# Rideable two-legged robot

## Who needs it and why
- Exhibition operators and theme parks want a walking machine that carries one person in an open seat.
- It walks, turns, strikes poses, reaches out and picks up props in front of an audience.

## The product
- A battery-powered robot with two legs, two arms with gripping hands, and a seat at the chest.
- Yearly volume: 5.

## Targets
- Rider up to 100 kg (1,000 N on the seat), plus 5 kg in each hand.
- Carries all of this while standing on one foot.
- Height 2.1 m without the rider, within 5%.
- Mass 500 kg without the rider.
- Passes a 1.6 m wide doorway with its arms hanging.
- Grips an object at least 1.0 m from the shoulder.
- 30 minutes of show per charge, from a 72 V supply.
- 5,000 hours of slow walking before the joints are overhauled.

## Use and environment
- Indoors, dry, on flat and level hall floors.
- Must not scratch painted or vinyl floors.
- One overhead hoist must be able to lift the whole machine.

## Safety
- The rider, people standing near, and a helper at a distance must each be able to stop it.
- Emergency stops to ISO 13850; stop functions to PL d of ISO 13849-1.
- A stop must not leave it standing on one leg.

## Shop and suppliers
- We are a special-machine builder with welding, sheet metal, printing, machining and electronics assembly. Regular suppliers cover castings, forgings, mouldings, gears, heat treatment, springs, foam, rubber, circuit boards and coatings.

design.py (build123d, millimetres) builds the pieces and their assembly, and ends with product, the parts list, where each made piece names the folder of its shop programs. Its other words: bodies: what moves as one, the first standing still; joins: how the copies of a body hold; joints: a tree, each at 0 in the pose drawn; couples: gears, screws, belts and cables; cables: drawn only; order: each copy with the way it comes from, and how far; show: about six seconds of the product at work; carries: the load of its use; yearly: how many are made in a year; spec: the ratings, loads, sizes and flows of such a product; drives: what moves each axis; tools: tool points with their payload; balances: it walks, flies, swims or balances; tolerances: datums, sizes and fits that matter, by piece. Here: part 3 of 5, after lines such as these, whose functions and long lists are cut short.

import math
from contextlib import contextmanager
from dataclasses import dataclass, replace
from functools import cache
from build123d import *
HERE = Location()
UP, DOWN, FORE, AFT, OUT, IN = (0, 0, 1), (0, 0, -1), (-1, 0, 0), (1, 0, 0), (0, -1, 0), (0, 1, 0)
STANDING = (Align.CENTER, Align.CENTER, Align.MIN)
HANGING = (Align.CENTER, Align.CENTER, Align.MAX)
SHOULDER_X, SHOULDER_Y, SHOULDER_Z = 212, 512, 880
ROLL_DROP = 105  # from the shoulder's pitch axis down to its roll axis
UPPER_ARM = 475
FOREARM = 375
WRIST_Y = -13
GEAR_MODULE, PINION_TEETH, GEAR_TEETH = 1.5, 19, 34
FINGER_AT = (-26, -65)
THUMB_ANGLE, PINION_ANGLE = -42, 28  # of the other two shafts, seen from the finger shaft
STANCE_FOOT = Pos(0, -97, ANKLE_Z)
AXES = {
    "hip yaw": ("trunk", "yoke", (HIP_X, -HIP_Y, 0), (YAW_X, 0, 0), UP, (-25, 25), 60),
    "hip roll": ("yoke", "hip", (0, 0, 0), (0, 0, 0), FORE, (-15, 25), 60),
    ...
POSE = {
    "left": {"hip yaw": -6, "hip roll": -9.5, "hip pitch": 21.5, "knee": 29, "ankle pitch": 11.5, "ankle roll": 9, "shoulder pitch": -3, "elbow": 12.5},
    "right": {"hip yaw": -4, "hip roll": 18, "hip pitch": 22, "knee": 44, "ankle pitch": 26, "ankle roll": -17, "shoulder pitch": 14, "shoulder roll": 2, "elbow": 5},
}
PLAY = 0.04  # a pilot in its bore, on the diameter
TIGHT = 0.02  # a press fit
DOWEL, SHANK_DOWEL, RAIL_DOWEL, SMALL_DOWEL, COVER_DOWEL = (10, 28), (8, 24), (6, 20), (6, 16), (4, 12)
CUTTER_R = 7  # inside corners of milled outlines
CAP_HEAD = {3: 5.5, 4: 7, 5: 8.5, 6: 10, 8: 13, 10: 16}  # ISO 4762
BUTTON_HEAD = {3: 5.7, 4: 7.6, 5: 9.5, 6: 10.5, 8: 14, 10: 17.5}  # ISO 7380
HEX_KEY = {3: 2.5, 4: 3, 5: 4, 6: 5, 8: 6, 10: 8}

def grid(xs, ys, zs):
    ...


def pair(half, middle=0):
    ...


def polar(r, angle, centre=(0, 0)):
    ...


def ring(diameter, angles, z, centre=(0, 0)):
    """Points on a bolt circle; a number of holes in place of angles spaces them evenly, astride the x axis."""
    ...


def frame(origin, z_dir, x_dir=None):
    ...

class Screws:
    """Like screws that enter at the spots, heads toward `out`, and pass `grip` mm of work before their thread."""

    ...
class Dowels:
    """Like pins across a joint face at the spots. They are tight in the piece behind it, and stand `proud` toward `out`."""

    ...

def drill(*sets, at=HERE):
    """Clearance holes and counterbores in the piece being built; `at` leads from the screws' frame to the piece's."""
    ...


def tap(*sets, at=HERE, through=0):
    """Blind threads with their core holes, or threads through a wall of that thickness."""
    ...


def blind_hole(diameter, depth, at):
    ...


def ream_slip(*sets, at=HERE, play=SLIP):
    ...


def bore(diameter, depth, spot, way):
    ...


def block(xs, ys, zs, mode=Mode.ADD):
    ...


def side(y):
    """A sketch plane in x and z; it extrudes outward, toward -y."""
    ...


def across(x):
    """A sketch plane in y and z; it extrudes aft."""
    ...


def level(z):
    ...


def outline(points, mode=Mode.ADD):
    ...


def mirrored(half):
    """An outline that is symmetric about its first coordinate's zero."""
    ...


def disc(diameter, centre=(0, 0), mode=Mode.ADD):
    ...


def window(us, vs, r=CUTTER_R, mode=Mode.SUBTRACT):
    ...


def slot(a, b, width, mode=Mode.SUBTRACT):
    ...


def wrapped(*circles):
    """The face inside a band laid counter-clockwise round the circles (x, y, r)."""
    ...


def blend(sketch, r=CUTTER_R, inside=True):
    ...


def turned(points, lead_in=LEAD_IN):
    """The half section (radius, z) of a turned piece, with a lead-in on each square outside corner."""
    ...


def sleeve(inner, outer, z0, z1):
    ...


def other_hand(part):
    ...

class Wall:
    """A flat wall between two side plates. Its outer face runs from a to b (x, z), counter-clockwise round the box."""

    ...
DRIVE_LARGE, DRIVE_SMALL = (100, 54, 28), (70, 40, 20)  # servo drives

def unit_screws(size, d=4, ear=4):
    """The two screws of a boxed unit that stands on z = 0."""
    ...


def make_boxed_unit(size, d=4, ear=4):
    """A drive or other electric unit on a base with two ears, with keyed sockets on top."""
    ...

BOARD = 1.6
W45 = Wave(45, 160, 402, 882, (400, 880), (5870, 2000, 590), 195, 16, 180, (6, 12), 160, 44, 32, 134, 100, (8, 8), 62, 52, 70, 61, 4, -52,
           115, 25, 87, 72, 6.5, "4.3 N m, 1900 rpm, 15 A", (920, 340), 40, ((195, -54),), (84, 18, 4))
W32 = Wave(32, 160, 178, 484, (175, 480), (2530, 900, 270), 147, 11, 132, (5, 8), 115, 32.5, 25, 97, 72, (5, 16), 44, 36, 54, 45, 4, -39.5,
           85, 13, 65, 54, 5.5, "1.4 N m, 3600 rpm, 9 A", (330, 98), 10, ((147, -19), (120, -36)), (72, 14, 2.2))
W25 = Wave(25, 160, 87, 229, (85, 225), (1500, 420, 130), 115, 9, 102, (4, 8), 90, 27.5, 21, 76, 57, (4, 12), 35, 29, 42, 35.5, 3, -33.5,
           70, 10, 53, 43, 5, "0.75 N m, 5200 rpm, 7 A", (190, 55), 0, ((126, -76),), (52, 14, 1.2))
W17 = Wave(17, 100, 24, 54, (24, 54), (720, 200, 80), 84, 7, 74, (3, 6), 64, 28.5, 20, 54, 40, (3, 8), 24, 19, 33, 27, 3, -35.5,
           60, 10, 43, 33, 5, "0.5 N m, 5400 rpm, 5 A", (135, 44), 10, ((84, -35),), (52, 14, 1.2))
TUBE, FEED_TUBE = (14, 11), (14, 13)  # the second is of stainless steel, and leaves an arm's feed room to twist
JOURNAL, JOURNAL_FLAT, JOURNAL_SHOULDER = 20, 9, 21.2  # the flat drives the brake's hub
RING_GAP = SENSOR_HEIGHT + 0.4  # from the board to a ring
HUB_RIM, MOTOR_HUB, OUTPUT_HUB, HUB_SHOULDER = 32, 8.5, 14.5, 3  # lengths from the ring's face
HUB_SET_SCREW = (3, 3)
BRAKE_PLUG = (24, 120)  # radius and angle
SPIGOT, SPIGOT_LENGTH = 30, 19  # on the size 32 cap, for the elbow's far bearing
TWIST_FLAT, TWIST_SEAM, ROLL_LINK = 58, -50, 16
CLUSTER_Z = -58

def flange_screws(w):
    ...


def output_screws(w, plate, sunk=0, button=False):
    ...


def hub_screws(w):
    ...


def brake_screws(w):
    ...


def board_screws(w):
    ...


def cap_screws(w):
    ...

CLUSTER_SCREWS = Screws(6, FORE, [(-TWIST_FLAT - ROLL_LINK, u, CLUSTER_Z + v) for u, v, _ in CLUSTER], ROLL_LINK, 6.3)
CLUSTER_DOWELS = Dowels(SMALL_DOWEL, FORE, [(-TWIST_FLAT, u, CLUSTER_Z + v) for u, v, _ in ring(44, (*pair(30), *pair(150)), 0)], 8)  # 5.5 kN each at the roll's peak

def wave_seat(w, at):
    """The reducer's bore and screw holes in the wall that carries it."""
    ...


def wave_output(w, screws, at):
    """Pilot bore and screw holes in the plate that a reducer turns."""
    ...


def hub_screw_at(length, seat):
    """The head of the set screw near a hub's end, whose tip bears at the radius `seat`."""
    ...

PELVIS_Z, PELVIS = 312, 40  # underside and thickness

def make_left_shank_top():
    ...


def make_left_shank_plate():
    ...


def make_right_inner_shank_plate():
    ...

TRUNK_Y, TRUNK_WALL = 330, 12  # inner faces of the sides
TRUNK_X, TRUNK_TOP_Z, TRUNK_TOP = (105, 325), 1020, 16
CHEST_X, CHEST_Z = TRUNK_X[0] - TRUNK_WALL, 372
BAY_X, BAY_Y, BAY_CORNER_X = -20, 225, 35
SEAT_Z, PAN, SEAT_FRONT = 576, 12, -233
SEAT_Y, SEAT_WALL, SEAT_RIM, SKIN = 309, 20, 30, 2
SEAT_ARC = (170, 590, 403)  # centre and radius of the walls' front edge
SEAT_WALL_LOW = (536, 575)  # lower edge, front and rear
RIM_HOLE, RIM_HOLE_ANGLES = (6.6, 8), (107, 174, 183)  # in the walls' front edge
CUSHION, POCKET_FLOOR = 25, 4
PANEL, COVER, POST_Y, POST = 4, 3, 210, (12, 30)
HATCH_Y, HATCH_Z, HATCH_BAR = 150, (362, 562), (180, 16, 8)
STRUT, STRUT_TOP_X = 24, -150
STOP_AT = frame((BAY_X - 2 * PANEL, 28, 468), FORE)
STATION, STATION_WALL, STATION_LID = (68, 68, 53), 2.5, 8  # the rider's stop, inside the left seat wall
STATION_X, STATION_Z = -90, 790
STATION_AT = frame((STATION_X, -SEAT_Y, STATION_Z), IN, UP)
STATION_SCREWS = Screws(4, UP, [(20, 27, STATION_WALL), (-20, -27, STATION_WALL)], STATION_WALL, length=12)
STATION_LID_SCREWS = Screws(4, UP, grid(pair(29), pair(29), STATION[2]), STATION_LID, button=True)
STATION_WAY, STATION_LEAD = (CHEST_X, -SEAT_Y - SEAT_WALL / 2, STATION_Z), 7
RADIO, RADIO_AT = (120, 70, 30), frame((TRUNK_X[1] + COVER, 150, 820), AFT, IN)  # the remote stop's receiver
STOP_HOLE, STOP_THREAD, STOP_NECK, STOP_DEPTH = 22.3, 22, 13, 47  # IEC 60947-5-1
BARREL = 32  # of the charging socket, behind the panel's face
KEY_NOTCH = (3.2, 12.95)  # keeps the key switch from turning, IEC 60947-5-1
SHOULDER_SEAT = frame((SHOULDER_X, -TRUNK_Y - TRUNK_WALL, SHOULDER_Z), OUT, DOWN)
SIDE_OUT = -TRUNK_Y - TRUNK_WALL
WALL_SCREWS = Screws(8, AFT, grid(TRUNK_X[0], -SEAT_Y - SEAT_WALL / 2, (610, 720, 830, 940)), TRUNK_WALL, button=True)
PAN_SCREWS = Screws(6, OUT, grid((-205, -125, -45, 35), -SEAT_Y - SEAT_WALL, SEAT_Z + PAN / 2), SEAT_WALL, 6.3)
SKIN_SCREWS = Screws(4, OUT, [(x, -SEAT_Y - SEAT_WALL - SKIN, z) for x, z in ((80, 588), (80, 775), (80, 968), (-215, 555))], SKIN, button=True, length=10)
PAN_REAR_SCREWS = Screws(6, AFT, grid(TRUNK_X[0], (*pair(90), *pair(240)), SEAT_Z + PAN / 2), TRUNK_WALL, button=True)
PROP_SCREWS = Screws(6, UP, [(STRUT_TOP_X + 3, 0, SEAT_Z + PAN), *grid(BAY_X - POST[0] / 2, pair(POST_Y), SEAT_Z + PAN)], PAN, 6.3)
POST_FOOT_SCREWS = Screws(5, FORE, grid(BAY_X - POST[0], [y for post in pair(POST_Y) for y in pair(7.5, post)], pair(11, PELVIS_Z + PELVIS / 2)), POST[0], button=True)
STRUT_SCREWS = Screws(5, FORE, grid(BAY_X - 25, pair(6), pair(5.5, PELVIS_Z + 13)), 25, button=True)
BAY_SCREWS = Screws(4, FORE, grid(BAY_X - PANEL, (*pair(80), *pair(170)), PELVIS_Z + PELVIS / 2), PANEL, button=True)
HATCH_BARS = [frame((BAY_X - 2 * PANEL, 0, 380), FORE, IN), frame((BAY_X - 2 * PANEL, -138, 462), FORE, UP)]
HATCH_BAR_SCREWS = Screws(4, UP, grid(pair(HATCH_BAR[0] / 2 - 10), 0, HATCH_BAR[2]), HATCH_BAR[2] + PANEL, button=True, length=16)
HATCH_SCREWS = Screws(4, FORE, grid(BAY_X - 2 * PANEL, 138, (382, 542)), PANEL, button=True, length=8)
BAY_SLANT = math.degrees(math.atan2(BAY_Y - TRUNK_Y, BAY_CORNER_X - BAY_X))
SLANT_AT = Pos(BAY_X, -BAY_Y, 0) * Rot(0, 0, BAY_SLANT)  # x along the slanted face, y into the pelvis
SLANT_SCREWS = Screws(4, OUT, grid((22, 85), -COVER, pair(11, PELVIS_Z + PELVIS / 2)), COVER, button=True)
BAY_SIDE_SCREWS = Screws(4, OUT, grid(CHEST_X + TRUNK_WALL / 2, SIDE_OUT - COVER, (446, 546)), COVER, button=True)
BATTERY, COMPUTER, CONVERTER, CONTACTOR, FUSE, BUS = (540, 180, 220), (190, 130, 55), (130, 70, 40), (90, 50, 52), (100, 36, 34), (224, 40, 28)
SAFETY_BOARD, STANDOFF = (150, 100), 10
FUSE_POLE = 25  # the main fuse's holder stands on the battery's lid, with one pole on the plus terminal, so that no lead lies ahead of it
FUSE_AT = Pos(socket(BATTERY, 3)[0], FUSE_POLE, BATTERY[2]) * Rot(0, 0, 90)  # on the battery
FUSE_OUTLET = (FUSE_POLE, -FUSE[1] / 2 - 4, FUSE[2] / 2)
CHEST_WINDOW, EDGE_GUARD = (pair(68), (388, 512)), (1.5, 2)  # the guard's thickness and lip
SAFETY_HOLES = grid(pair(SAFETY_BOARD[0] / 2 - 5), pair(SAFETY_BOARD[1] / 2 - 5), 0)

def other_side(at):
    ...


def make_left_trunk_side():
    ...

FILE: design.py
def seat_wall(y, inset=0, low=None, pad=False):
    x, z, r = SEAT_ARC
    front, rear = low or [edge + inset for edge in SEAT_WALL_LOW]
    with BuildSketch(side(y)) as sketch:
        disc(2 * (r - inset), (x, z))
        outline([(SEAT_FRONT, front), (CHEST_X - inset, rear), (CHEST_X - inset, z + r), (SEAT_FRONT - 1, z + r)], Mode.INTERSECT)
        if pad:  # under the rider's stop
            window((SEAT_FRONT, STATION_X + STATION[1] / 2), (STATION_Z - STATION[0] / 2, z + r), 12)
        if low:
            blend(sketch, 12, inside=False)
    return sketch.sketch


def seat_frame(stop):
    with BuildPart() as wall:
        extrude(seat_wall(-SEAT_Y), SEAT_WALL, dir=OUT)
        extrude(seat_wall(-SEAT_Y, SEAT_RIM, (SEAT_Z + 32, SEAT_Z + 32), stop), SEAT_WALL, dir=OUT, mode=Mode.SUBTRACT)
        drill(PAN_SCREWS)
        tap(WALL_SCREWS, SKIN_SCREWS)
        for angle in RIM_HOLE_ANGLES:
            (x, z), (u, v) = polar(SEAT_ARC[2], angle, SEAT_ARC[:2]), polar(-1, angle)
            blind_hole(*RIM_HOLE, frame((x, -SEAT_Y - SEAT_WALL / 2, z), (u, 0, v), IN))
        if stop:
            tap(STATION_SCREWS, at=STATION_AT)
            bore(STATION_LEAD, SEAT_RIM, STATION_WAY, FORE)
    return wall.part


def make_left_seat_wall():
    return seat_frame(True)


def make_seat_skin():
    with BuildPart() as skin:
        extrude(seat_wall(-SEAT_Y - SEAT_WALL, 2), SKIN, dir=OUT)
        drill(SKIN_SCREWS)
    return skin.part


def make_seat_pan():
    with BuildPart() as pan:
        block((SEAT_FRONT + 4, CHEST_X), pair(SEAT_Y), (SEAT_Z, SEAT_Z + PAN))
        with BuildSketch(level(SEAT_Z)):  # pockets from below
            for ys in ((-280, -160), (-140, -20), (20, 140), (160, 280)):
                for xs in ((SEAT_FRONT + 35, BAY_X - 30), (BAY_X + 12, CHEST_X - 22)):
                    window(xs, ys, 20, Mode.ADD)
        extrude(amount=PAN - POCKET_FLOOR, mode=Mode.SUBTRACT)
        drill(PROP_SCREWS)
        tap(PAN_SCREWS, PAN_SCREWS.opposite(), PAN_REAR_SCREWS)
    return pan.part


def make_seat_cushion():
    with BuildPart() as cushion:
        with BuildSketch(level(SEAT_Z + PAN)):
            window((SEAT_FRONT + 10, CHEST_X - 2), pair(SEAT_Y - 8), 30, Mode.ADD)
        extrude(amount=CUSHION)
    return cushion.part


def make_backrest():
    with BuildPart() as cushion:
        with BuildSketch(across(CHEST_X - CUSHION)):
            window(pair(SEAT_Y - 8), (SEAT_Z + PAN + CUSHION + 1, TRUNK_TOP_Z - 35), 30, Mode.ADD)
        extrude(amount=CUSHION)
    return cushion.part


def make_seat_strut():
    back = BAY_X - PANEL
    with BuildPart() as strut:
        with BuildSketch(side(STRUT / 2)) as sketch:
            outline([(back, PELVIS_Z), (back, 346), (STRUT_TOP_X + 14, SEAT_Z), (STRUT_TOP_X - 14, SEAT_Z), (BAY_X - STRUT_SCREWS.grip, 338), (BAY_X - STRUT_SCREWS.grip, PELVIS_Z)])
            blend(sketch, 11)
        extrude(amount=STRUT)
        drill(STRUT_SCREWS)
        tap(PROP_SCREWS)
    return strut.part


def make_bay_post():
    with BuildPart() as post:
        block((BAY_X - POST[0], BAY_X), pair(POST[1] / 2, -POST_Y), (PELVIS_Z, SEAT_Z))
        drill(POST_FOOT_SCREWS)
        tap(PROP_SCREWS)
    return post.part


def make_bay_front():
    with BuildPart() as panel:
        with BuildSketch(across(BAY_X - PANEL)):
            outline(mirrored([(POST_Y - POST[1] / 2 - 0.5, z) for z in (PELVIS_Z, SEAT_Z - 1)]))
            window(pair(HATCH_Y - 25), (HATCH_Z[0] + 32, HATCH_Z[1] - 15))
        extrude(amount=PANEL)
        drill(BAY_SCREWS, STRUT_SCREWS)
        tap(HATCH_SCREWS, through=PANEL)
        for at in HATCH_BARS:
            tap(HATCH_BAR_SCREWS, at=at, through=PANEL)
    return panel.part


def make_hatch():
    with BuildPart() as hatch:
        with BuildSketch(across(BAY_X - 2 * PANEL)):
            window(pair(HATCH_Y), HATCH_Z, 8, Mode.ADD)
        extrude(amount=PANEL)
        bore(STOP_HOLE, PANEL, STOP_AT.position, AFT)
        drill(HATCH_SCREWS)
        for at in HATCH_BARS:
            drill(HATCH_BAR_SCREWS, at=at)
    return hatch.part


def make_hatch_bar():
    with BuildPart() as bar:
        with BuildSketch():
            RectangleRounded(*HATCH_BAR[:2], 4)
        extrude(amount=HATCH_BAR[2])
        drill(HATCH_BAR_SCREWS)
    return bar.part


BAY_BEND = 3  # inside radius
BAY_SIDE_Y = TRUNK_Y + TRUNK_WALL
BAY_SLANT_LENGTH = (BAY_SIDE_Y - BAY_Y) / abs(math.sin(math.radians(BAY_SLANT)))  # to the corner of the inner faces
BAY_SIDE_END, BAY_NOTCH = TRUNK_X[0] + 2, (105, CHEST_Z - 6)


def make_left_bay_side():
    start = polar(1, BAY_SLANT, (BAY_X, -BAY_Y))
    corner = polar(BAY_SLANT_LENGTH, BAY_SLANT, (BAY_X, -BAY_Y))
    outside = polar(COVER / math.cos(math.radians(BAY_SLANT / 2)), BAY_SLANT / 2 - 90, corner)
    with BuildPart() as panel:
        with BuildSketch(level(PELVIS_Z)) as section:
            outline([start, corner, (BAY_SIDE_END, -BAY_SIDE_Y), (BAY_SIDE_END, -BAY_SIDE_Y - COVER), outside, polar(COVER, BAY_SLANT - 90, start)])
            fillet(section.vertices().sort_by_distance(corner)[0], BAY_BEND)
            fillet(section.vertices().sort_by_distance(outside)[0], BAY_BEND + COVER)
        extrude(amount=SEAT_Z - 16 - PELVIS_Z)
        with Locations(SLANT_AT * Pos(BAY_NOTCH[0], 0, BAY_NOTCH[1])):  # clears the foot of the trunk's side
            Box(200, 200, 100, align=(Align.MIN, Align.CENTER, Align.MAX), mode=Mode.SUBTRACT)
        drill(SLANT_SCREWS, at=SLANT_AT)
        drill(BAY_SIDE_SCREWS)
    return panel.part


def make_safety_board():
    with BuildPart() as board:
        with BuildSketch():
            RectangleRounded(*SAFETY_BOARD, 3)
            with Locations(*SAFETY_HOLES):
                Circle(3.2 / 2, mode=Mode.SUBTRACT)
        extrude(amount=BOARD)
    return board.part


def make_stop_body():
    with BuildPart() as body:
        revolve(turned([(0, -STOP_NECK), (STOP_THREAD / 2, -STOP_NECK), (STOP_THREAD / 2, 0), (14.75, 0), (14.75, 11), (0, 11)]), Axis.Z)
    return body.part


def make_stop_head():
    with BuildPart() as head:
        revolve(turned([(0, 11), (9, 11), (9, 20), (20, 20), (20, 39), (0, 39)], 0), Axis.Z)
        fillet(head.edges().group_by(Axis.Z)[-1], 9)
    return head.part


def make_reset_head():
    with BuildPart() as head:
        revolve(turned(sleeve(0, 22, 11, 14)), Axis.Z)
    return head.part


def make_stop_contacts():
    with BuildPart() as contacts:
        block(pair(14.75), pair(14.75), (-STOP_NECK - 6, -STOP_NECK))
        block(pair(10), pair(19), (-STOP_DEPTH, -STOP_NECK - 6))
    return contacts.part


def station_shell(low, high, floor):
    """The box or the lid of the stop station, with a post in each corner."""
    with BuildPart() as shell:
        with BuildSketch(level(low)):
            RectangleRounded(*STATION[:2], 5)
        extrude(amount=high - low)
        with BuildSketch(level(low + floor)):
            RectangleRounded(STATION[0] - 2 * STATION_WALL, STATION[1] - 2 * STATION_WALL, STATION_WALL)
            with Locations(*[spot[:2] for spot in STATION_LID_SCREWS.spots]):
                Circle(4.5, mode=Mode.SUBTRACT)
        extrude(amount=high - low - STATION_WALL, mode=Mode.SUBTRACT)
    return shell.part

def make_stop_station():
    gland = frame((0, STATION[1] / 2, STATION[2] - STOP_DEPTH + 8), IN)
    with BuildPart() as box:
        add(station_shell(0, STATION[2] - STATION_LID, STATION_WALL))
        with Locations(gland):
            Cylinder(8, 14, align=STANDING)
            Cylinder(2.25, 28, mode=Mode.SUBTRACT)
        drill(STATION_SCREWS)
        tap(STATION_LID_SCREWS, through=STATION_LID_SCREWS.depth)
    return box.part


def make_stop_station_lid():
    with BuildPart() as lid:
        add(station_shell(STATION[2] - STATION_LID, STATION[2], 0))
        bore(STOP_HOLE, STATION_LID, (0, 0, STATION[2]), DOWN)
        drill(STATION_LID_SCREWS)
    return lid.part


def eared_box(size):
    """A plastic case on a base with two ears."""
    length, width, height = size
    with BuildPart() as case:
        with BuildSketch():
            RectangleRounded(length, width, 3)
        extrude(amount=4)
        with BuildSketch():
            RectangleRounded(length - 20, width, 2)
        extrude(amount=height)
        drill(unit_screws(size))
    return case.part


def make_stop_radio():
    with BuildPart() as radio:
        add(eared_box(RADIO))
        Cylinder(10, STOP_NECK, align=HANGING)  # its socket looks into the trunk
    return radio.part


def make_main_fuse():
    with BuildPart() as holder:
        add(eared_box(FUSE))
        block(pair(7.2, -FUSE_POLE), pair(11.2), (0, 4), Mode.SUBTRACT)  # over the battery's terminal
        with Locations(frame(FUSE_OUTLET, OUT)):
            Cylinder(10, 5, align=HANGING)
    return holder.part


def make_battery():
    with BuildPart() as battery:
        add(make_boxed_unit(BATTERY, 8, 6))
        tap(unit_screws(FUSE), at=FUSE_AT, through=unit_screws(FUSE).depth)
    return battery.part


def make_edge_guard():
    thick, lip = EDGE_GUARD
    with BuildPart() as guard:
        for x, length, rim in ((CHEST_X - thick, thick, lip), (CHEST_X, TRUNK_WALL, 0), (TRUNK_X[0], thick, lip)):
            with BuildSketch(across(x)):
                for grow, mode in ((rim, Mode.ADD), (-thick, Mode.SUBTRACT)):
                    window(*[(low - grow, high + grow) for low, high in CHEST_WINDOW], CUTTER_R + grow, mode)
            extrude(amount=length)
    return guard.part


def make_charging_socket():
    with BuildPart() as body:
        revolve(turned([(0, -BARREL), (10, -BARREL), (10, -STOP_NECK), (STOP_THREAD / 2, -STOP_NECK), (STOP_THREAD / 2, 0), (14.75, 0), (14.75, 4), (8, 4), (8, -8), (0, -8)], 0.4), Axis.Z)
    return body.part


def make_key_switch():
    with BuildPart() as body:
        add(make_stop_body())
        block(pair(KEY_NOTCH[0] / 2 - 0.2), (0, KEY_NOTCH[1] - 0.3), (-1.6, 0))  # the lug for the notch
    return body.part


def make_key_switch_lock():
    with BuildPart() as lock:
        revolve(turned(sleeve(0, 19, 11, 15)), Axis.Z)
        block(pair(1.1), pair(4), (12, 15), Mode.SUBTRACT)  # the key is drawn out
    return lock.part


# ---------------------------------------------------------------- shoulder

SHOULDER_PLATE, BRACKET = 16, 16
PITCH_AT = Pos(-SHOULDER_X, SHOULDER_Y, -SHOULDER_Z) * SHOULDER_SEAT
SHOULDER_IN = SHOULDER_Y + SIDE_OUT - W45.out_z  # inner face of the shoulder plate
SHOULDER_FACE = SHOULDER_IN - SHOULDER_PLATE
BRACKET_X = W32.out_z - TWIST_FLAT
ROLL_AT = frame((BRACKET_X, 0, -ROLL_DROP), FORE, IN)
TWIST_Z = -282
TWIST_AT = frame((0, 0, TWIST_Z), DOWN, AFT)
GUARD_Y, GUARD, GUARD_WALL = -76, 6, 8
GUARD_TOP = [(125, -37), (125, 122), (59, 160), (-66, 160)]
GUARD_OUTLINE = [*GUARD_TOP, (-66, -19), (-30, -75), (75, -75)]
GUARD_YS = (GUARD_Y, SHOULDER_FACE)
GUARD_FRONT = Wall((-66, 160), (-66, 45), GUARD_YS, GUARD_WALL, 4)
GUARD_ROOF = Wall((57, 160), (-58, 160), GUARD_YS, GUARD_WALL, 2)
GUARD_BACK = Wall((125, 0), (125, 115), GUARD_YS, GUARD_WALL, 2)
GUARD_SLOPE = Wall((123, 123), (62, 158), GUARD_YS, GUARD_WALL, 2)
GUARD_WALLS = (GUARD_FRONT, GUARD_ROOF, GUARD_BACK, GUARD_SLOPE)
GUARD_SCREWS = Screws(4, OUT, [p for wall in GUARD_WALLS for p in wall.spots(GUARD_Y - GUARD)], GUARD, button=True, length=12)
GUARD_ROOT_SCREWS = Screws(4, IN, [p for wall in GUARD_WALLS for p in wall.spots(SHOULDER_IN)], SHOULDER_PLATE, button=True)
PITCH_SCREWS = output_screws(W45, SHOULDER_PLATE, 8.3)
PITCH_SCREWS.spots = [p for p in PITCH_SCREWS.spots if not (p[0] > 30 and p[1] < 0)]  # one place lies under the bracket
BRACKET_SCREWS = Screws(8, IN, grid(BRACKET_X + BRACKET / 2, SHOULDER_IN, (*pair(19, -ROLL_DROP), *pair(57, -ROLL_DROP))), SHOULDER_PLATE, 8.3)
ROLL_SCREWS = output_screws(W32, ROLL_LINK, 5.3)
GUARD_DRIVES = [frame((25, SHOULDER_FACE, 118), OUT, AFT), frame((88, SHOULDER_FACE, 35), OUT, DOWN)]


def make_left_shoulder_plate():
    with BuildPart() as plate:
        with BuildSketch(side(SHOULDER_IN)):
            outline([*GUARD_TOP, (-66, -60), (-42, -180), (-5, -180)])
        extrude(amount=SHOULDER_PLATE)
        wave_output(W45, PITCH_SCREWS, PITCH_AT)
        drill(BRACKET_SCREWS, GUARD_ROOT_SCREWS)
        for at in GUARD_DRIVES:
            tap(unit_screws(DRIVE_SMALL), at=at)
    return plate.part


def make_roll_bracket():
    r = W32.flange / 2 + 4.5
    with BuildPart() as bracket:
        with BuildSketch(across(BRACKET_X)):
            disc(2 * r, (0, -ROLL_DROP))
            outline([(0, -ROLL_DROP - r), (SHOULDER_FACE, 6 - ROLL_DROP - r), (SHOULDER_FACE, r - ROLL_DROP - 6), (0, r - ROLL_DROP)])
        extrude(amount=BRACKET)
        wave_seat(W32, ROLL_AT)
        bore(W32.flange + 1, BRACKET, (BRACKET_X + W32.wall, 0, -ROLL_DROP), AFT)
        tap(BRACKET_SCREWS)
    return bracket.part


def make_roll_link():
    with BuildPart() as link:
        with BuildSketch(across(-TWIST_FLAT - ROLL_LINK)) as sketch:
            disc(100, (0, -ROLL_DROP))
            slot((0, -ROLL_DROP), (0, TWIST_Z - CLUSTER_Z), 56, Mode.ADD)
            blend(sketch, 11)
        extrude(amount=ROLL_LINK)
        wave_output(W32, ROLL_SCREWS, ROLL_AT)
        drill(CLUSTER_SCREWS, at=TWIST_AT)
        ream_slip(CLUSTER_DOWELS, at=TWIST_AT)
    return link.part


def make_guard_plate():
    with BuildPart() as plate:
        with BuildSketch(side(GUARD_Y)):
            outline(GUARD_OUTLINE)
        extrude(amount=GUARD)
        drill(GUARD_SCREWS)
    return plate.part


def make_guard_front():
    edge = GUARD_FRONT.length
    with BuildPart() as front:
        with BuildSketch() as sketch:
            outline([(0, GUARD_Y), (172, GUARD_Y), (126, -8), (edge, 50), (edge, SHOULDER_FACE), (0, SHOULDER_FACE)])
            blend(sketch, 11)
            window((10, 85), (-10, 62))
        extrude(amount=GUARD_WALL)
        tap(GUARD_SCREWS, GUARD_ROOT_SCREWS, at=GUARD_FRONT.at.inverse())
    return front.part


def wall_piece(wall, *screws):
    with BuildPart() as part:
        wall.build(*screws)
    return part.part


def make_guard_wall():
    return wall_piece(GUARD_ROOF, GUARD_SCREWS, GUARD_ROOT_SCREWS)


def make_guard_slope():
    return wall_piece(GUARD_SLOPE, GUARD_SCREWS, GUARD_ROOT_SCREWS)


# ---------------------------------------------------------------- upper arm and forearm

ARM_Y, ARM_OUTER, ARM_INNER, ARM_TOP, ARM_WALL = 66, 6, 8, 12, 8
ARM_TOP_Z, ARM_NOTCH_Z = TWIST_Z - W25.out_z, -256
ARM_LOWER = [(122, -359), (112, -443), (104, -480), (50, -522), (0, -UPPER_ARM), (-36, -452), (-85, -393), (-104, ARM_NOTCH_Z)]
ARM_TAB = [(17, ARM_NOTCH_Z), (22, -197), (34, -185), (102, -190)]
ARM_FRONT = Wall((-103, -260), (-91, -348), pair(ARM_Y), ARM_WALL, 3)
ARM_BACK = Wall((121, -358), (110, -268), pair(ARM_Y), ARM_WALL, 2)
ARM_WALL_SCREWS = Screws(4, OUT, ARM_FRONT.spots(-ARM_Y - ARM_OUTER) + ARM_BACK.spots(-ARM_Y - ARM_OUTER), ARM_OUTER, button=True, length=12)
ARM_INNER_WALL_SCREWS = Screws(4, IN, ARM_FRONT.spots(ARM_Y + ARM_INNER) + ARM_BACK.spots(ARM_Y + ARM_INNER), ARM_INNER, 0, True, 16)
ARM_TOP_SCREWS = Screws(6, OUT, grid((-65, 5, 75), -ARM_Y - ARM_OUTER, ARM_TOP_Z - ARM_TOP / 2), ARM_OUTER, button=True)
ARM_INNER_TOP_SCREWS = Screws(6, IN, grid((-65, 5, 75), ARM_Y + ARM_INNER, ARM_TOP_Z - ARM_TOP / 2), ARM_INNER, button=True, length=ARM_TOP_SCREWS.length + 4)
TWIST_SCREWS = output_screws(W25, ARM_TOP)
ELBOW_SEAT = ARM_Y - W32.out_z
ELBOW_AT = frame((0, ELBOW_SEAT, 0), IN, DOWN)
ELBOW = Pos(0, 0, -UPPER_ARM)
ELBOW_SCREWS = output_screws(W32, ARM_INNER, button=True)
ELBOW_DRUM, ELBOW_DRUM_LENGTH, ELBOW_PILOT = 100, 26, 60
ELBOW_BEARING = (30, 42, 7)  # 6806
ELBOW_DRUM_AT = ELBOW * frame((0, -ARM_Y - ARM_OUTER, 0), OUT)
ELBOW_BEARING_Z = -W32.end + SPIGOT_LENGTH - ELBOW_SEAT - ARM_Y - ARM_OUTER - ELBOW_BEARING[2]
ELBOW_DRUM_SCREWS = Screws(4, UP, ring(84, 4, ELBOW_DRUM_LENGTH), ELBOW_DRUM_LENGTH, 6.5, length=25)
GUIDE_OUTLINE, GUIDE = [(52, -446), (110, -446), (102, -479), (52, -518)], 20
GUIDE_SCREWS = Screws(4, OUT, [(66, -ARM_Y - ARM_OUTER - GUIDE, -488), (96, -ARM_Y - ARM_OUTER - GUIDE, -460)], GUIDE, button=True, length=25)
ARM_CABLE, FOREARM_CABLE = (72, -425), (14, -74)
GROMMET = (14, 20, 23, 1.2)  # bore, groove, lip and its height; slit, and its hole passes a drive's plug, 17 across corners

FOREARM_YS, FOREARM_OUTER = pair(44, WRIST_Y), 6
WRIST_Z = W17.out_z - FOREARM
WRIST_AT = frame((0, WRIST_Y, WRIST_Z), DOWN, AFT)
FOREARM_OUTLINE = [(-83, -58), (-55, WRIST_Z), (52, WRIST_Z), (100, -216), (102, -77), (40, -25), (-40, -30)]
FOREARM_WALLS = {
    "Forearm front": Wall((-82.5, -62), (-56, -344), FOREARM_YS, ARM_WALL, 5),
    "Forearm lower back": Wall((56.5, -342), (99, -219), FOREARM_YS, ARM_WALL, 3),
    "Forearm upper back": Wall((100, -214), (101.5, -84), FOREARM_YS, ARM_WALL, 3),
}


def forearm_screws(out, y, plate, length):
    ends = grid(pair(42), y, WRIST_Z + W17.wall / 2)
    return Screws(4, out, [p for wall in FOREARM_WALLS.values() for p in wall.spots(y)] + ends, plate, button=True, length=length)


FOREARM_SCREWS = forearm_screws(OUT, FOREARM_YS[0] - FOREARM_OUTER, FOREARM_OUTER, 12)
FOREARM_INNER_SCREWS = forearm_screws(IN, ELBOW_SEAT, W32.wall, 16)
FOREARM_DRIVES = [frame((x, FOREARM_YS[1], z), OUT, AFT) for x, z in ((-5, -100), (30, -155), (-10, -210))]


def make_arm_top():
    with BuildPart() as top:
        block((-84, 94), pair(ARM_Y), (ARM_TOP_Z - ARM_TOP, ARM_TOP_Z))
        wave_output(W25, TWIST_SCREWS, TWIST_AT)
        tap(ARM_TOP_SCREWS, ARM_INNER_TOP_SCREWS)
    return top.part


def make_arm_outer_plate():
    with BuildPart() as plate:
        with BuildSketch(side(-ARM_Y)) as sketch:
            outline([*ARM_LOWER, *ARM_TAB])
            disc(ELBOW_DRUM, (0, -UPPER_ARM))
            blend(sketch)
            disc(ELBOW_PILOT, (0, -UPPER_ARM), Mode.SUBTRACT)
            disc(GROMMET[1], ARM_CABLE, Mode.SUBTRACT)
        extrude(amount=ARM_OUTER)
        drill(ARM_WALL_SCREWS, ARM_TOP_SCREWS)
        tap(ELBOW_DRUM_SCREWS, at=ELBOW_DRUM_AT, through=ARM_OUTER)
        tap(GUIDE_SCREWS, through=ARM_OUTER)
    return plate.part


def make_arm_inner_plate():
    with BuildPart() as plate:
        with BuildSketch(side(ARM_Y + ARM_INNER)) as sketch:
            outline([ARM_LOWER[0], (40, -497), *ARM_LOWER[4:], (109, ARM_NOTCH_Z)])
            disc(ELBOW_DRUM, (0, -UPPER_ARM))
            blend(sketch)
        extrude(amount=ARM_INNER)
        wave_output(W32, ELBOW_SCREWS, ELBOW * ELBOW_AT)
        drill(ARM_INNER_WALL_SCREWS, ARM_INNER_TOP_SCREWS)
    return plate.part


def make_arm_front():
    return wall_piece(ARM_FRONT, ARM_WALL_SCREWS, ARM_INNER_WALL_SCREWS)


def make_arm_back():
    return wall_piece(ARM_BACK, ARM_WALL_SCREWS, ARM_INNER_WALL_SCREWS)


def make_elbow_drum():
    race, spigot, seat, top = ELBOW_BEARING[1] / 2, (ELBOW_PILOT - PLAY) / 2, ELBOW_BEARING_Z + ELBOW_BEARING[2], ELBOW_DRUM_LENGTH
    with BuildPart() as drum:
        revolve(turned([(race, -4), (spigot, -4), (spigot, 0), (ELBOW_DRUM / 2, 0), (ELBOW_DRUM / 2, top), (32, top), (32, top - 2), (0, top - 2),
                        (0, seat + 6), (race - 1.5, seat + 6), (race - 1.5, seat), (race, seat)], 0.5), Axis.Z)
        drill(ELBOW_DRUM_SCREWS)
    return drum.part


def make_grommet(size, wall):
    hole, groove, lip = (d / 2 for d in size[:3])
    low, top = -size[3], wall + size[3]
    with BuildPart() as grommet:
        revolve(turned([(hole, low), (lip, low), (lip, 0), (groove, 0), (groove, wall), (lip, wall), (lip, top), (hole, top)], 0.3), Axis.Z)
        block((0, lip), pair(0.15), (low, top), Mode.SUBTRACT)  # the slit
    return grommet.part


def make_cable_guide():
    with BuildPart() as guide:
        with BuildSketch(side(-ARM_Y - ARM_OUTER)) as sketch:
            outline(GUIDE_OUTLINE)
            fillet(sketch.vertices(), 8)
        extrude(amount=GUIDE)
        drill(GUIDE_SCREWS)
    return guide.part


def make_forearm_outer_plate():
    with BuildPart() as plate:
        with BuildSketch(side(FOREARM_YS[0])) as sketch:
            outline(FOREARM_OUTLINE)
            disc(W32.case + 14)
            blend(sketch)
            disc(W32.case + 0.6, mode=Mode.SUBTRACT)
            disc(GROMMET[1], FOREARM_CABLE, Mode.SUBTRACT)
        extrude(amount=FOREARM_OUTER)
        drill(FOREARM_SCREWS)
    return plate.part


def make_forearm_inner_plate():
    with BuildPart() as plate:
        with BuildSketch(side(ELBOW_SEAT)) as sketch:
            outline(FOREARM_OUTLINE)
            disc(W32.flange + 3)
            blend(sketch)
        extrude(amount=W32.wall)
        wave_seat(W32, ELBOW_AT)
        drill(FOREARM_INNER_SCREWS)
        for at in FOREARM_DRIVES:
            tap(unit_screws(DRIVE_SMALL), at=at, through=W32.wall)
    return plate.part


def make_forearm_front():
    return wall_piece(FOREARM_WALLS["Forearm front"], FOREARM_SCREWS, FOREARM_INNER_SCREWS)


def make_forearm_lower_back():
    return wall_piece(FOREARM_WALLS["Forearm lower back"], FOREARM_SCREWS, FOREARM_INNER_SCREWS)


def make_forearm_upper_back():
    return wall_piece(FOREARM_WALLS["Forearm upper back"], FOREARM_SCREWS, FOREARM_INNER_SCREWS)


def make_forearm_end():
    with BuildPart() as end:
        block((-54, 52), FOREARM_YS, (WRIST_Z, WRIST_Z + W17.wall))
        wave_seat(W17, WRIST_AT)
        tap(FOREARM_SCREWS, FOREARM_INNER_SCREWS)
    return end.part


# ---------------------------------------------------------------- hand

PALM_Y, PALM, PALM_X, CHEEK, GEAR_COVER = 51, 12, (-46, 34), 6, 19
PALM_FRONT, PALM_FRONT_Z = 8, -42
THUMB_AT = polar(GEAR_MODULE * GEAR_TEETH, THUMB_ANGLE, FINGER_AT)
PINION_AT = polar(GEAR_MODULE * (GEAR_TEETH + PINION_TEETH) / 2, PINION_ANGLE, FINGER_AT)
PALM_OUTLINE = ((-34, -14, 14), (*FINGER_AT, 31), (*THUMB_AT, 31), (22, -14, 14))
GEAR_WIDTH, BACKLASH, GEAR_Y = 9, 0.1, -PALM_Y - CHEEK - 2.5
FINGER, FINGER_Y, FINGER_HUB, FINGER_SHAFT, FINGER_PIN = 32, 34, 30, 12, (4, 28)
FINGER_OUTLINE = [(-40, -68), (-63, -143), (-91, -212), (-63, -302), (-7, -348), (-7, -328), (-42, -288), (-56, -221), (-32, -165), (-12, -68)]
FINGER_WINDOWS = (((-44, -135), (-68, -200)), ((-72, -228), (-57, -283)))
THUMB_OUTLINE = [(26, -100), (40, -170), (66, -243), (63, -303), (22, -345), (22, -325), (36, -292), (36, -247), (10, -180), (-2, -100)]
THUMB_WINDOWS = (((26, -180), (46, -232)), ((51, -255), (49, -290)))
FINGER_WINDOW = 14
FINGER_PAD = (18, 30, 2)  # the tips pinch with 66 N, and hold 105 N by friction
FINGER_PAD_AT, THUMB_PAD_AT = (frame((points[4][0], 0, (points[4][1] + points[5][1]) / 2), way) for points, way in ((FINGER_OUTLINE, AFT), (THUMB_OUTLINE, FORE)))
BUSH = (12, 16, 6, 22, 2)  # bore, outside (s7), length, flange
GRIP_MOTOR, GRIP_GEARHEAD, GRIP_SHAFT, GRIP_PILOT = (42, 165), 84, 12, 28  # its motor, brake and encoder stand out through the inner cheek
GRIP_SOCKET = (25, 0, -GRIP_GEARHEAD - 4)
# The pinion runs on a journal at each end, so that the gear motor's shaft takes torque only. The case-hardened flanks see 1390 MPa, 1550 at the peak.
PINION_BUSH, PINION_JOURNAL, PINION_PLAY, GRIP_FLOAT = (20, GRIP_PILOT, 5), 5.5, 0.5, 0.1
JOURNAL_ROOT = 0.4  # eases the corner between a gear and its journal
GRIP_KEY, GRIP_KEY_RISE, GRIP_KEYWAY = 4, 1.5, 1.8  # DIN 6885
KEYWAY_WIDTH = GRIP_KEY + GRIP_FLOAT  # the key floats as the shaft does
KEYWAY_ROOT = 0.5  # keeps the keyway's corners from cracking in the quench
HAND_AT = Pos(0, -WRIST_Y, FOREARM) * WRIST_AT
WRIST_SCREWS = output_screws(W17, PALM, 3.3)
CHEEK_SCREWS = Screws(4, IN, grid((-34, -6, 22), PALM_Y + CHEEK, -PALM / 2), CHEEK, button=True, length=12)
GEAR_COVER_SCREWS = Screws(4, OUT, grid((-34, -6, 22), -PALM_Y - CHEEK - GEAR_COVER, -PALM / 2), CHEEK + GEAR_COVER, 2.5, button=True)
PALM_FRONT_SCREWS = Screws(4, FORE, grid(PALM_X[0] - PALM_FRONT, (*pair(12), *pair(34)), -PALM / 2), PALM_FRONT, button=True)
COVER_DOWELS = Dowels(COVER_DOWEL, OUT, [(-36, -PALM_Y - CHEEK, -22), (26, -PALM_Y - CHEEK, -20)], COVER_DOWEL[1] - CHEEK)  # they set the pinion's bushes in line
GRIP_MOTOR_SCREWS = Screws(3, UP, ring(35, 4, CHEEK), CHEEK, button=True)


def shaft_at(centre, y, turn):
    return frame((centre[0], y, centre[1]), OUT, AFT) * Rot(0, 0, turn)


MESH = ((PINION_ANGLE - THUMB_ANGLE) * GEAR_TEETH / 360) % 1
FINGER_SHAFT_AT = shaft_at(FINGER_AT, GEAR_Y, THUMB_ANGLE)
THUMB_SHAFT_AT = shaft_at(THUMB_AT, GEAR_Y, THUMB_ANGLE + 180 + 180 / GEAR_TEETH)
PINION_SHAFT_AT = shaft_at(PINION_AT, GEAR_Y, PINION_ANGLE + 180 + (MESH - 0.5) * 360 / PINION_TEETH)
GRIP_MOTOR_AT = shaft_at(PINION_AT, -PALM_Y, PINION_ANGLE + 90)
GEAR_ROOM_Y = GEAR_Y - GEAR_WIDTH - PINION_PLAY  # the floor of the gear cover


def gear(teeth):
    """Involute teeth of 20 degrees, one of them on the x axis."""
    pitch = GEAR_MODULE * teeth / 2
    base, tip, root = pitch * math.cos(math.radians(20)), pitch + GEAR_MODULE, pitch - 1.25 * GEAR_MODULE

    def half(r):
        involute = lambda angle: math.tan(angle) - angle
        return math.degrees((math.pi * GEAR_MODULE - BACKLASH) / (4 * pitch) + involute(math.radians(20)) - involute(math.acos(min(base / r, 1))))

    radii, edges = [root + (tip - root) * k / 5 for k in range(6)], []
    for k in range(teeth):
        angle, step = 360 * k / teeth, 360 / teeth
        up, down = ([polar(r, angle + way * half(r)) for r in radii] for way in pair(1))
        edges += [Edge.make_spline([Vector(p) for p in up]), Edge.make_three_point_arc(up[-1], polar(tip, angle), down[-1]), Edge.make_spline([Vector(p) for p in down[::-1]]),
                  Edge.make_three_point_arc(down[0], polar(root, angle + step / 2), polar(root, angle + step - half(root)))]
    return Face(Wire(edges))


def pin_at(y):
    """A finger's pin, in the frame of its shaft."""
    return frame((-FINGER_PIN[1] / 2, 0, GEAR_Y - y), AFT)


def make_gear_shaft():
    r = (FINGER_SHAFT - PLAY) / 2
    with BuildPart() as shaft:
        extrude(gear(GEAR_TEETH), GEAR_WIDTH, dir=UP)
        revolve(turned([(0, 0), (r + JOURNAL_ROOT, 0), (r, -JOURNAL_ROOT), (r, 2 * GEAR_Y + 0.5), (r - 0.5, 2 * GEAR_Y), (0, 2 * GEAR_Y)], 0), Axis.Z)
        for y in (0, *pair(FINGER_Y)):
            bore(FINGER_PIN[0], FINGER_PIN[1], pin_at(y).position, AFT)
    return shaft.part


def make_pinion():
    r, ends = (PINION_BUSH[0] - PLAY) / 2, (-PINION_JOURNAL, GEAR_WIDTH + PINION_JOURNAL - 1)
    with BuildPart() as pinion:
        extrude(gear(PINION_TEETH), GEAR_WIDTH, dir=UP)
        revolve(turned(sleeve(0, 2 * r, *ends), 0.4), Axis.Z)
        revolve(turned([(0, -JOURNAL_ROOT), (r, -JOURNAL_ROOT), (r + JOURNAL_ROOT, 0), (r + JOURNAL_ROOT, GEAR_WIDTH), (r, GEAR_WIDTH + JOURNAL_ROOT), (0, GEAR_WIDTH + JOURNAL_ROOT)], 0), Axis.Z)
        bore(GRIP_SHAFT + GRIP_FLOAT, ends[1] - ends[0], (0, 0, ends[0]), UP)
        with BuildSketch(level(ends[0])):
            window((0, GRIP_SHAFT / 2 + GRIP_KEYWAY), pair(KEYWAY_WIDTH / 2), KEYWAY_ROOT, Mode.ADD)
        extrude(amount=ends[1] - ends[0], mode=Mode.SUBTRACT)
    return pinion.part


def digit(points, windows, centre, shaft):
    with BuildPart() as part:
        with BuildSketch(side(FINGER / 2)) as sketch:
            outline(points)
            disc(FINGER_HUB, centre)
            blend(sketch, 12)
            for a, b in windows:
                slot(a, b, FINGER_WINDOW)
            disc(FINGER_SHAFT, centre, Mode.SUBTRACT)
        extrude(amount=FINGER)
        with Locations(shaft * pin_at(0) * Pos(0, 0, FINGER_PIN[1] / 2)):
            Cylinder((FINGER_PIN[0] - TIGHT) / 2, 56, mode=Mode.SUBTRACT)
    return part.part


def make_finger():
    return digit(FINGER_OUTLINE, FINGER_WINDOWS, FINGER_AT, FINGER_SHAFT_AT)


def make_thumb():
    return digit(THUMB_OUTLINE, THUMB_WINDOWS, THUMB_AT, THUMB_SHAFT_AT)


def make_finger_pad():
    with BuildPart() as pad:
        with BuildSketch():
            RectangleRounded(*FINGER_PAD[:2], 2)
        extrude(amount=FINGER_PAD[2])
    return pad.part


def make_palm():
    with BuildPart() as palm:
        block(PALM_X, pair(PALM_Y), (-PALM, 0))
        wave_output(W17, WRIST_SCREWS, HAND_AT)
        tap(CHEEK_SCREWS, CHEEK_SCREWS.opposite(), PALM_FRONT_SCREWS)
    return palm.part


def make_palm_front():
    with BuildPart() as front:
        block((PALM_X[0] - PALM_FRONT, PALM_X[0]), pair(PALM_Y - 0.5), (PALM_FRONT_Z, 0))
        drill(PALM_FRONT_SCREWS)
        for y in range(-40, 41, 16):
            bore(7, PALM_FRONT, (PALM_X[0], y, PALM_FRONT_Z + 10), FORE)
    return front.part


def cheek(motor_way):
    with BuildPart() as plate:
        with BuildSketch(side(-PALM_Y)):
            add(wrapped(*PALM_OUTLINE))
            for centre, d in ((FINGER_AT, BUSH[1]), (THUMB_AT, BUSH[1]), (PINION_AT, motor_way)):
                disc(d, centre, Mode.SUBTRACT)
        extrude(amount=CHEEK)
        drill(GEAR_COVER_SCREWS)
    return plate.part


def make_cheek():
    with BuildPart() as plate:
        add(cheek(GRIP_PILOT))
        drill(GRIP_MOTOR_SCREWS, at=GRIP_MOTOR_AT)
        for spot in COVER_DOWELS.spots:
            bore(COVER_DOWELS.d - TIGHT, CHEEK, spot, IN)
    return plate.part


def make_inner_cheek():
    return cheek(GRIP_MOTOR[0] + 0.5)


def make_left_gear_cover():
    with BuildPart() as cover:
        with BuildSketch(side(-PALM_Y - CHEEK)):
            add(wrapped(*PALM_OUTLINE))
        extrude(amount=GEAR_COVER)
        with BuildSketch(side(-PALM_Y - CHEEK)):
            add(wrapped((*FINGER_AT, 28.5), (*THUMB_AT, 28.5), (*PINION_AT, 22)))
        extrude(amount=-GEAR_ROOM_Y - PALM_Y - CHEEK, mode=Mode.SUBTRACT)
        bore(PINION_BUSH[1], PINION_BUSH[2], (PINION_AT[0], GEAR_ROOM_Y, PINION_AT[1]), OUT)
        drill(GEAR_COVER_SCREWS)
        ream_slip(COVER_DOWELS)
    return cover.part


def make_bush():
    inner, outer, length, flange, rim = BUSH
    with BuildPart() as bush:
        revolve(turned([(inner / 2, -length), (outer / 2 + TIGHT, -length), (outer / 2 + TIGHT, 0), (flange / 2, 0), (flange / 2, rim), (inner / 2, rim)], 0.3), Axis.Z)
    return bush.part


def make_grip_motor():
    d, length = GRIP_MOTOR
    pilot, (x, _, z) = (GRIP_PILOT - PLAY) / 2, GRIP_SOCKET
    with BuildPart() as motor:
        revolve(turned([(0, -length), (d / 2 - 1, -length), (d / 2 - 1, -GRIP_GEARHEAD), (d / 2, -GRIP_GEARHEAD), (d / 2, 0), (pilot, 0), (pilot, 2),
                        (GRIP_SHAFT / 2 + 0.05, 2), (GRIP_SHAFT / 2 + 0.05, -15), (0, -15)], 0.4), Axis.Z)
        block((0, x + 4), pair(5), (z - 10, z))  # the socket
        tap(GRIP_MOTOR_SCREWS, through=GRIP_MOTOR_SCREWS.depth)
    return motor.part


def make_grip_motor_shaft():
    end = GEAR_WIDTH + PINION_JOURNAL - 1
    with BuildPart() as shaft:
        revolve(turned(sleeve(0, GRIP_SHAFT - PLAY, GEAR_Y + PALM_Y - 14.9, end), 0.4), Axis.Z)
        block((0, GRIP_SHAFT / 2 + GRIP_KEY_RISE), pair((GRIP_KEY - PLAY) / 2), (-PINION_JOURNAL, end - 1))
        chamfer(shaft.edges().filter_by(Axis.Z).group_by(Axis.X)[-1], 0.25)
    return shaft.part


def make_right_trunk_side():
    return other_hand(make_left_trunk_side())


def make_right_shank_top():
    return other_hand(make_left_shank_top())


def make_right_shank_plate():
    return other_hand(make_left_shank_plate())


def make_left_inner_shank_plate():
    return other_hand(make_right_inner_shank_plate())


def make_right_seat_wall():
    return other_hand(seat_frame(False))


def make_right_bay_side():
    return other_hand(make_left_bay_side())


def make_right_shoulder_plate():
    return other_hand(make_left_shoulder_plate())


def make_right_gear_cover():
    return other_hand(make_left_gear_cover())


# ---------------------------------------------------------------- standard screws


@cache
def make_screw(d, length, button=False):
    if button:
        r, high, key = BUTTON_HEAD[d] / 2, 0.55 * d, HEX_KEY[d] * 0.8
        head = [(r, 0), (r, 0.15 * high), (0.9 * r, 0.4 * high), (0.42 * r + 0.4, high), (0, high)]
    else:
        r, high, key = CAP_HEAD[d] / 2, d, HEX_KEY[d]
        head = [(r, 0), (r, 0.9 * d), (r - 0.1 * d, d), (0, d)]
    with BuildPart() as screw:
        revolve(turned([(0, -length), (d / 2 - 0.4, -length), (d / 2, 0.4 - length), (d / 2, 0), *head], 0), Axis.Z)
        with BuildSketch(level(high)):
            RegularPolygon(key / 2, 6, major_radius=False)
        extrude(amount=-0.55 * high, mode=Mode.SUBTRACT)
    return screw.part


def make_set_screw(d, length):
    with BuildPart() as screw:
        revolve(turned([(0, -length), (0.38 * d, -length), (d / 2, 0.12 * d - length), (d / 2, 0), (0, 0)], 0), Axis.Z)
        with BuildSketch():
            RegularPolygon(d / 4, 6, major_radius=False)
        extrude(amount=-min(0.6 * d, 0.4 * length), mode=Mode.SUBTRACT)
    return screw.part


# ---------------------------------------------------------------- copies, bodies and order of assembly

PLACES, BODIES, SCREWS = {}, {}, {}
JOINS, JOINTS, COUPLES, DRIVES, CABLES = [], [], [], [], []
ORDER = []
OPEN_GROUPS = [ORDER]
HANDED = ("inner shank plate", "trunk side", "shank top", "shank plate", "seat wall", "bay side", "shoulder plate", "gear cover")
TURNED_OVER = ("Thigh rail", "Thigh bar", "Thigh back", "Roll bracket", "Guard front", "Guard wall", "Guard slope")  # on the right, these lie upside down
CLEAR = 320  # a move that takes any piece or group clear of the rest


def rounded(vector):
    return [round(v, 4) + 0.0 for v in vector]


def copies(name, part):
    """Every copy of a piece. A mirror image is the same piece shifted across, or turned over about its own middle if it is in TURNED_OVER."""
    middle = part.bounding_box().center()
    over = Pos(0, 0, round(2 * middle.Z, 2)) * Rot(180, 0, 0) if name in TURNED_OVER else Pos(0, round(-2 * middle.Y, 2), 0)
    return [(place * over if image else place) * part for place, image in PLACES[name]]


def join(kind, piece, *others):
    JOINS.extend([piece, other, kind] for other in others)


class Mount:
    """A frame on a body. Right limbs are the mirror images of left ones, and so are the inner sides of a link."""

    def __init__(self, body, place, image=False):
        self.body, self.place, self.image = body, place, image
        BODIES.setdefault(body, [])

    def __mul__(self, at):
        return Mount(self.body, self.place * (other_side(at) if self.image else at), self.image)

    def on(self, body):
        return Mount(body, self.place, self.image)

    @property
    def other(self):
        return Mount(self.body, self.place, not self.image)

    def point(self, p=(0, 0, 0)):
        return rounded((self * Pos(*p)).place.position)

    def way(self, v):
        return rounded((self * Pos(*v)).place.position - self.place.position)

    def axis(self, v):
        return self.way(Vector(v) * (-1 if self.image else 1))

    def add(self, name):
        handed = name in HANDED
        name = f"{'Right' if self.image != name.startswith('inner') else 'Left'} {name}" if handed else name
        PLACES.setdefault(name, []).append((self.place, self.image and not handed))
        BODIES[self.body].append(f"{name}-{len(PLACES[name])}")
        return BODIES[self.body][-1]

    def step(self, names, way, travel=CLEAR):
        first = not OPEN_GROUPS[-1]
        OPEN_GROUPS[-1].append({"put": list(names)} if first else {"put": list(names), "from": self.way(way), "travel": travel})
        return names

    def put(self, name, way=UP, travel=CLEAR):
        return self.step([self.add(name)], way, travel)[0]

    def screw(self, *sets):
        for s in sets:
            SCREWS[s.name] = s
            self.step([(self * at).add(s.name) for at in s.places(s.sunk)], s.out, s.length + s.sunk + 2)

    def dowel(self, pins, into):
        names = self.step([(self * at * Pos(0, 0, pins.proud - pins.length)).add(pins.name) for at in pins.places()], pins.out, pins.length + 2)
        join("press", into, *names)

    def fix(self, name, way, *sets, travel=CLEAR):
        copy = self.put(name, way, travel)
        self.screw(*sets)
        return copy

    @contextmanager
    def group(self, name, way, travel=CLEAR):
        """What is put inside this block is built aside, and then comes from that way."""
        name = f"{self.body} {name}"
        OPEN_GROUPS.append([])
        yield
        steps = OPEN_GROUPS.pop()
        OPEN_GROUPS[-1].append({"group": name, "steps": steps})
        self.step([f"@{name}"], way, travel)

    def hinge(self, name, moves, axis=UP):
        JOINTS.append({"name": name, "type": "hinge", "on": self.body, "moves": moves, "at": self.point(), "axis": self.axis(axis)})
        return JOINTS[-1]

    def unit(self, name, size, *screw):
        self.fix(name, UP, unit_screws(size, *screw), travel=30)


def chain(side_name):
    """The frames of one side's links in the trunk, as if it were the left."""
    frames = {"trunk": HERE}
    for joint, (parent, link, origin, point, axis, *_) in AXES.items():
        turn = Location((0, 0, 0), axis, POSE[side_name].get(joint, 0))
        frames[link] = frames[parent] * Pos(*origin) * Pos(*point) * turn * Pos(*point).inverse()
    return frames


TRUNK = Mount("trunk", STANCE_FOOT * chain("left")["foot"].inverse())


class Side:
    """The leg and the arm of one side, with their joints."""

    def __init__(self, name):
        self.name, self.trunk = name, TRUNK if name == "left" else TRUNK.other
        self.links = {link: (self.trunk * at).on("trunk" if link == "trunk" else f"{name} {link}") for link, at in chain(name).items()}
        for joint, (parent, link, _, point, axis, ends, _) in AXES.items():
            hinge = (self[link] * Pos(*point)).on(self[parent].body).hinge(f"{name} {joint}", self[link].body, axis)
            hinge["range"] = [end - POSE[name].get(joint, 0) for end in ends]

    def __getitem__(self, link):
        return self.links[link]

    def drive(self, joint, motor, rated, peak):
        DRIVES.append({"joint": f"{self.name} {joint}", "by": list(motor), "rated": rated, "peak": peak, "speed": AXES[joint][-1], "brake": True})

class Geared:
    """A reducer whose case sits at `at` in the link; its input turns as a body of its own."""

    def __init__(self, limbs, joint, link, at, ratio):
        parent, child, origin, _, axis, *_ = AXES[joint]
        self.limbs, self.joint, self.name = limbs, joint, f"{limbs.name} {joint}"
        self.case = limbs[link] * at
        self.output = (limbs[child] * Pos(*origin).inverse() if link == parent else limbs[parent] * Pos(*origin)) * at
        self.input = self.case.on(f"{self.name} input")
        along = Vector(self.case.axis(UP)).dot(Vector(limbs[child].axis(axis)))
        self.ratio = round(along) * (ratio if link == parent else -ratio)
        self.case.hinge(self.input.body, self.input.body)

    def reducer(self, name, way):
        _, output, shaft = parts = [self.case.add(f"{name} case"), self.output.add(f"{name} output"), self.input.add(f"{name} input")]
        COUPLES.append({"follows": self.input.body, "drive": self.name, "ratio": self.ratio, "between": [shaft, output], "unit": True})
        self.case.step(parts, way)

    def bearing(self, name, shaft, at, way):
        """Presses a bearing onto a shaft of another body, which turns in the one at `at`."""
        inner, outer = (at.on(shaft[0]).add(f"{name} inner ring"), at.add(f"{name} outer ring"))
        at.step([inner, outer], way, 60)
        join("press", inner, shaft[1])
        return outer


class WaveJoint(Geared):
    def __init__(self, limbs, joint, link, at, w):
        super().__init__(limbs, joint, link, at, -w.ratio)
        self.w = w

    def build(self, spacer=None, way=UP, screws=None):
        w, n, case, output, rotor = self.w, self.w.size, self.case, self.output, self.input
        set_screw = "Set screw M{}x{}".format(*HUB_SET_SCREW)
        with case.group(f"{self.name} reducer", way):
            self.reducer(f"Wave reducer {n}", UP)
            with rotor.group("shaft", DOWN):
                shaft, magnets = rotor.put(f"Rotor shaft {n}"), rotor.put(f"Rotor {n}", DOWN)
            rotor.screw(hub_screws(w))
        if spacer:
            case.put(spacer, DOWN)
        with case.group(f"{self.name} housing", DOWN):
            housing, stator = case.put(f"Motor housing {n}"), case.put(f"Stator {n}", UP)
        case.screw(screws or flange_screws(w))
        self.bearing("Thin bearing", (rotor.body, shaft), case * Pos(0, 0, w.brake_z + 0.5), DOWN)
        case.step([case.add(f"Brake {n}"), rotor.add(f"Brake disc {n}")], DOWN)
        case.screw(brake_screws(w))
        front, back = rotor * Pos(0, 0, w.ring_z), case.on(output.body) * Pos(0, 0, w.board_z - RING_GAP) * Rot(180, 0, 0)
        with rotor.group("ring", DOWN):
            join("glue", front.put("Motor hub"), front.put("Magnet ring", DOWN))
        (front * hub_screw_at(MOTOR_HUB, JOURNAL_FLAT)).put(set_screw, UP, w.case / 2)
        with output.group(f"{self.name} tube", UP):
            tube, collar = output.put(f"Cable tube {n}"), output.put(f"Tube collar {n}", UP)
        join("glue", collar, tube, f"Wave reducer {n} output-{len(PLACES[f'Wave reducer {n} output'])}")  # it cures with the cap on, which centres the tube
        join("glue", shaft, magnets)
        join("glue", stator, housing)
        with case.group(f"{self.name} cap", DOWN):
            cap = case.put(f"Motor cap {n}")
            with output.group(f"{self.name} ring", UP):
                hub = back.put("Output hub")
                join("glue", cap, self.bearing("Thin bearing", (output.body, hub), back.on(case.body) * Pos(0, 0, HUB_SHOULDER), UP))
                join("glue", hub, back.put("Magnet ring", DOWN))
            (case * Pos(0, 0, w.board_z)).put("Encoder board")
            case.screw(board_screws(w))
        case.screw(cap_screws(w))
        (back * hub_screw_at(OUTPUT_HUB, TUBE[0] / 2)).put(set_screw, UP, 12)
        x, y = polar(*BRAKE_PLUG)  # the same board on both sides
        ends = (case.point((x, -y if case.image else y, z)) for z in (w.brake_z - w.brake[1], w.board_z + BOARD + 3))
        CABLES.append({"d": 2, "finish": "black rubber", "through": [[case.body, end, case.way(DOWN)] for end in ends]})  # brake to encoder board
        self.limbs.drive(self.joint, (stator, magnets), *w.at_joint)
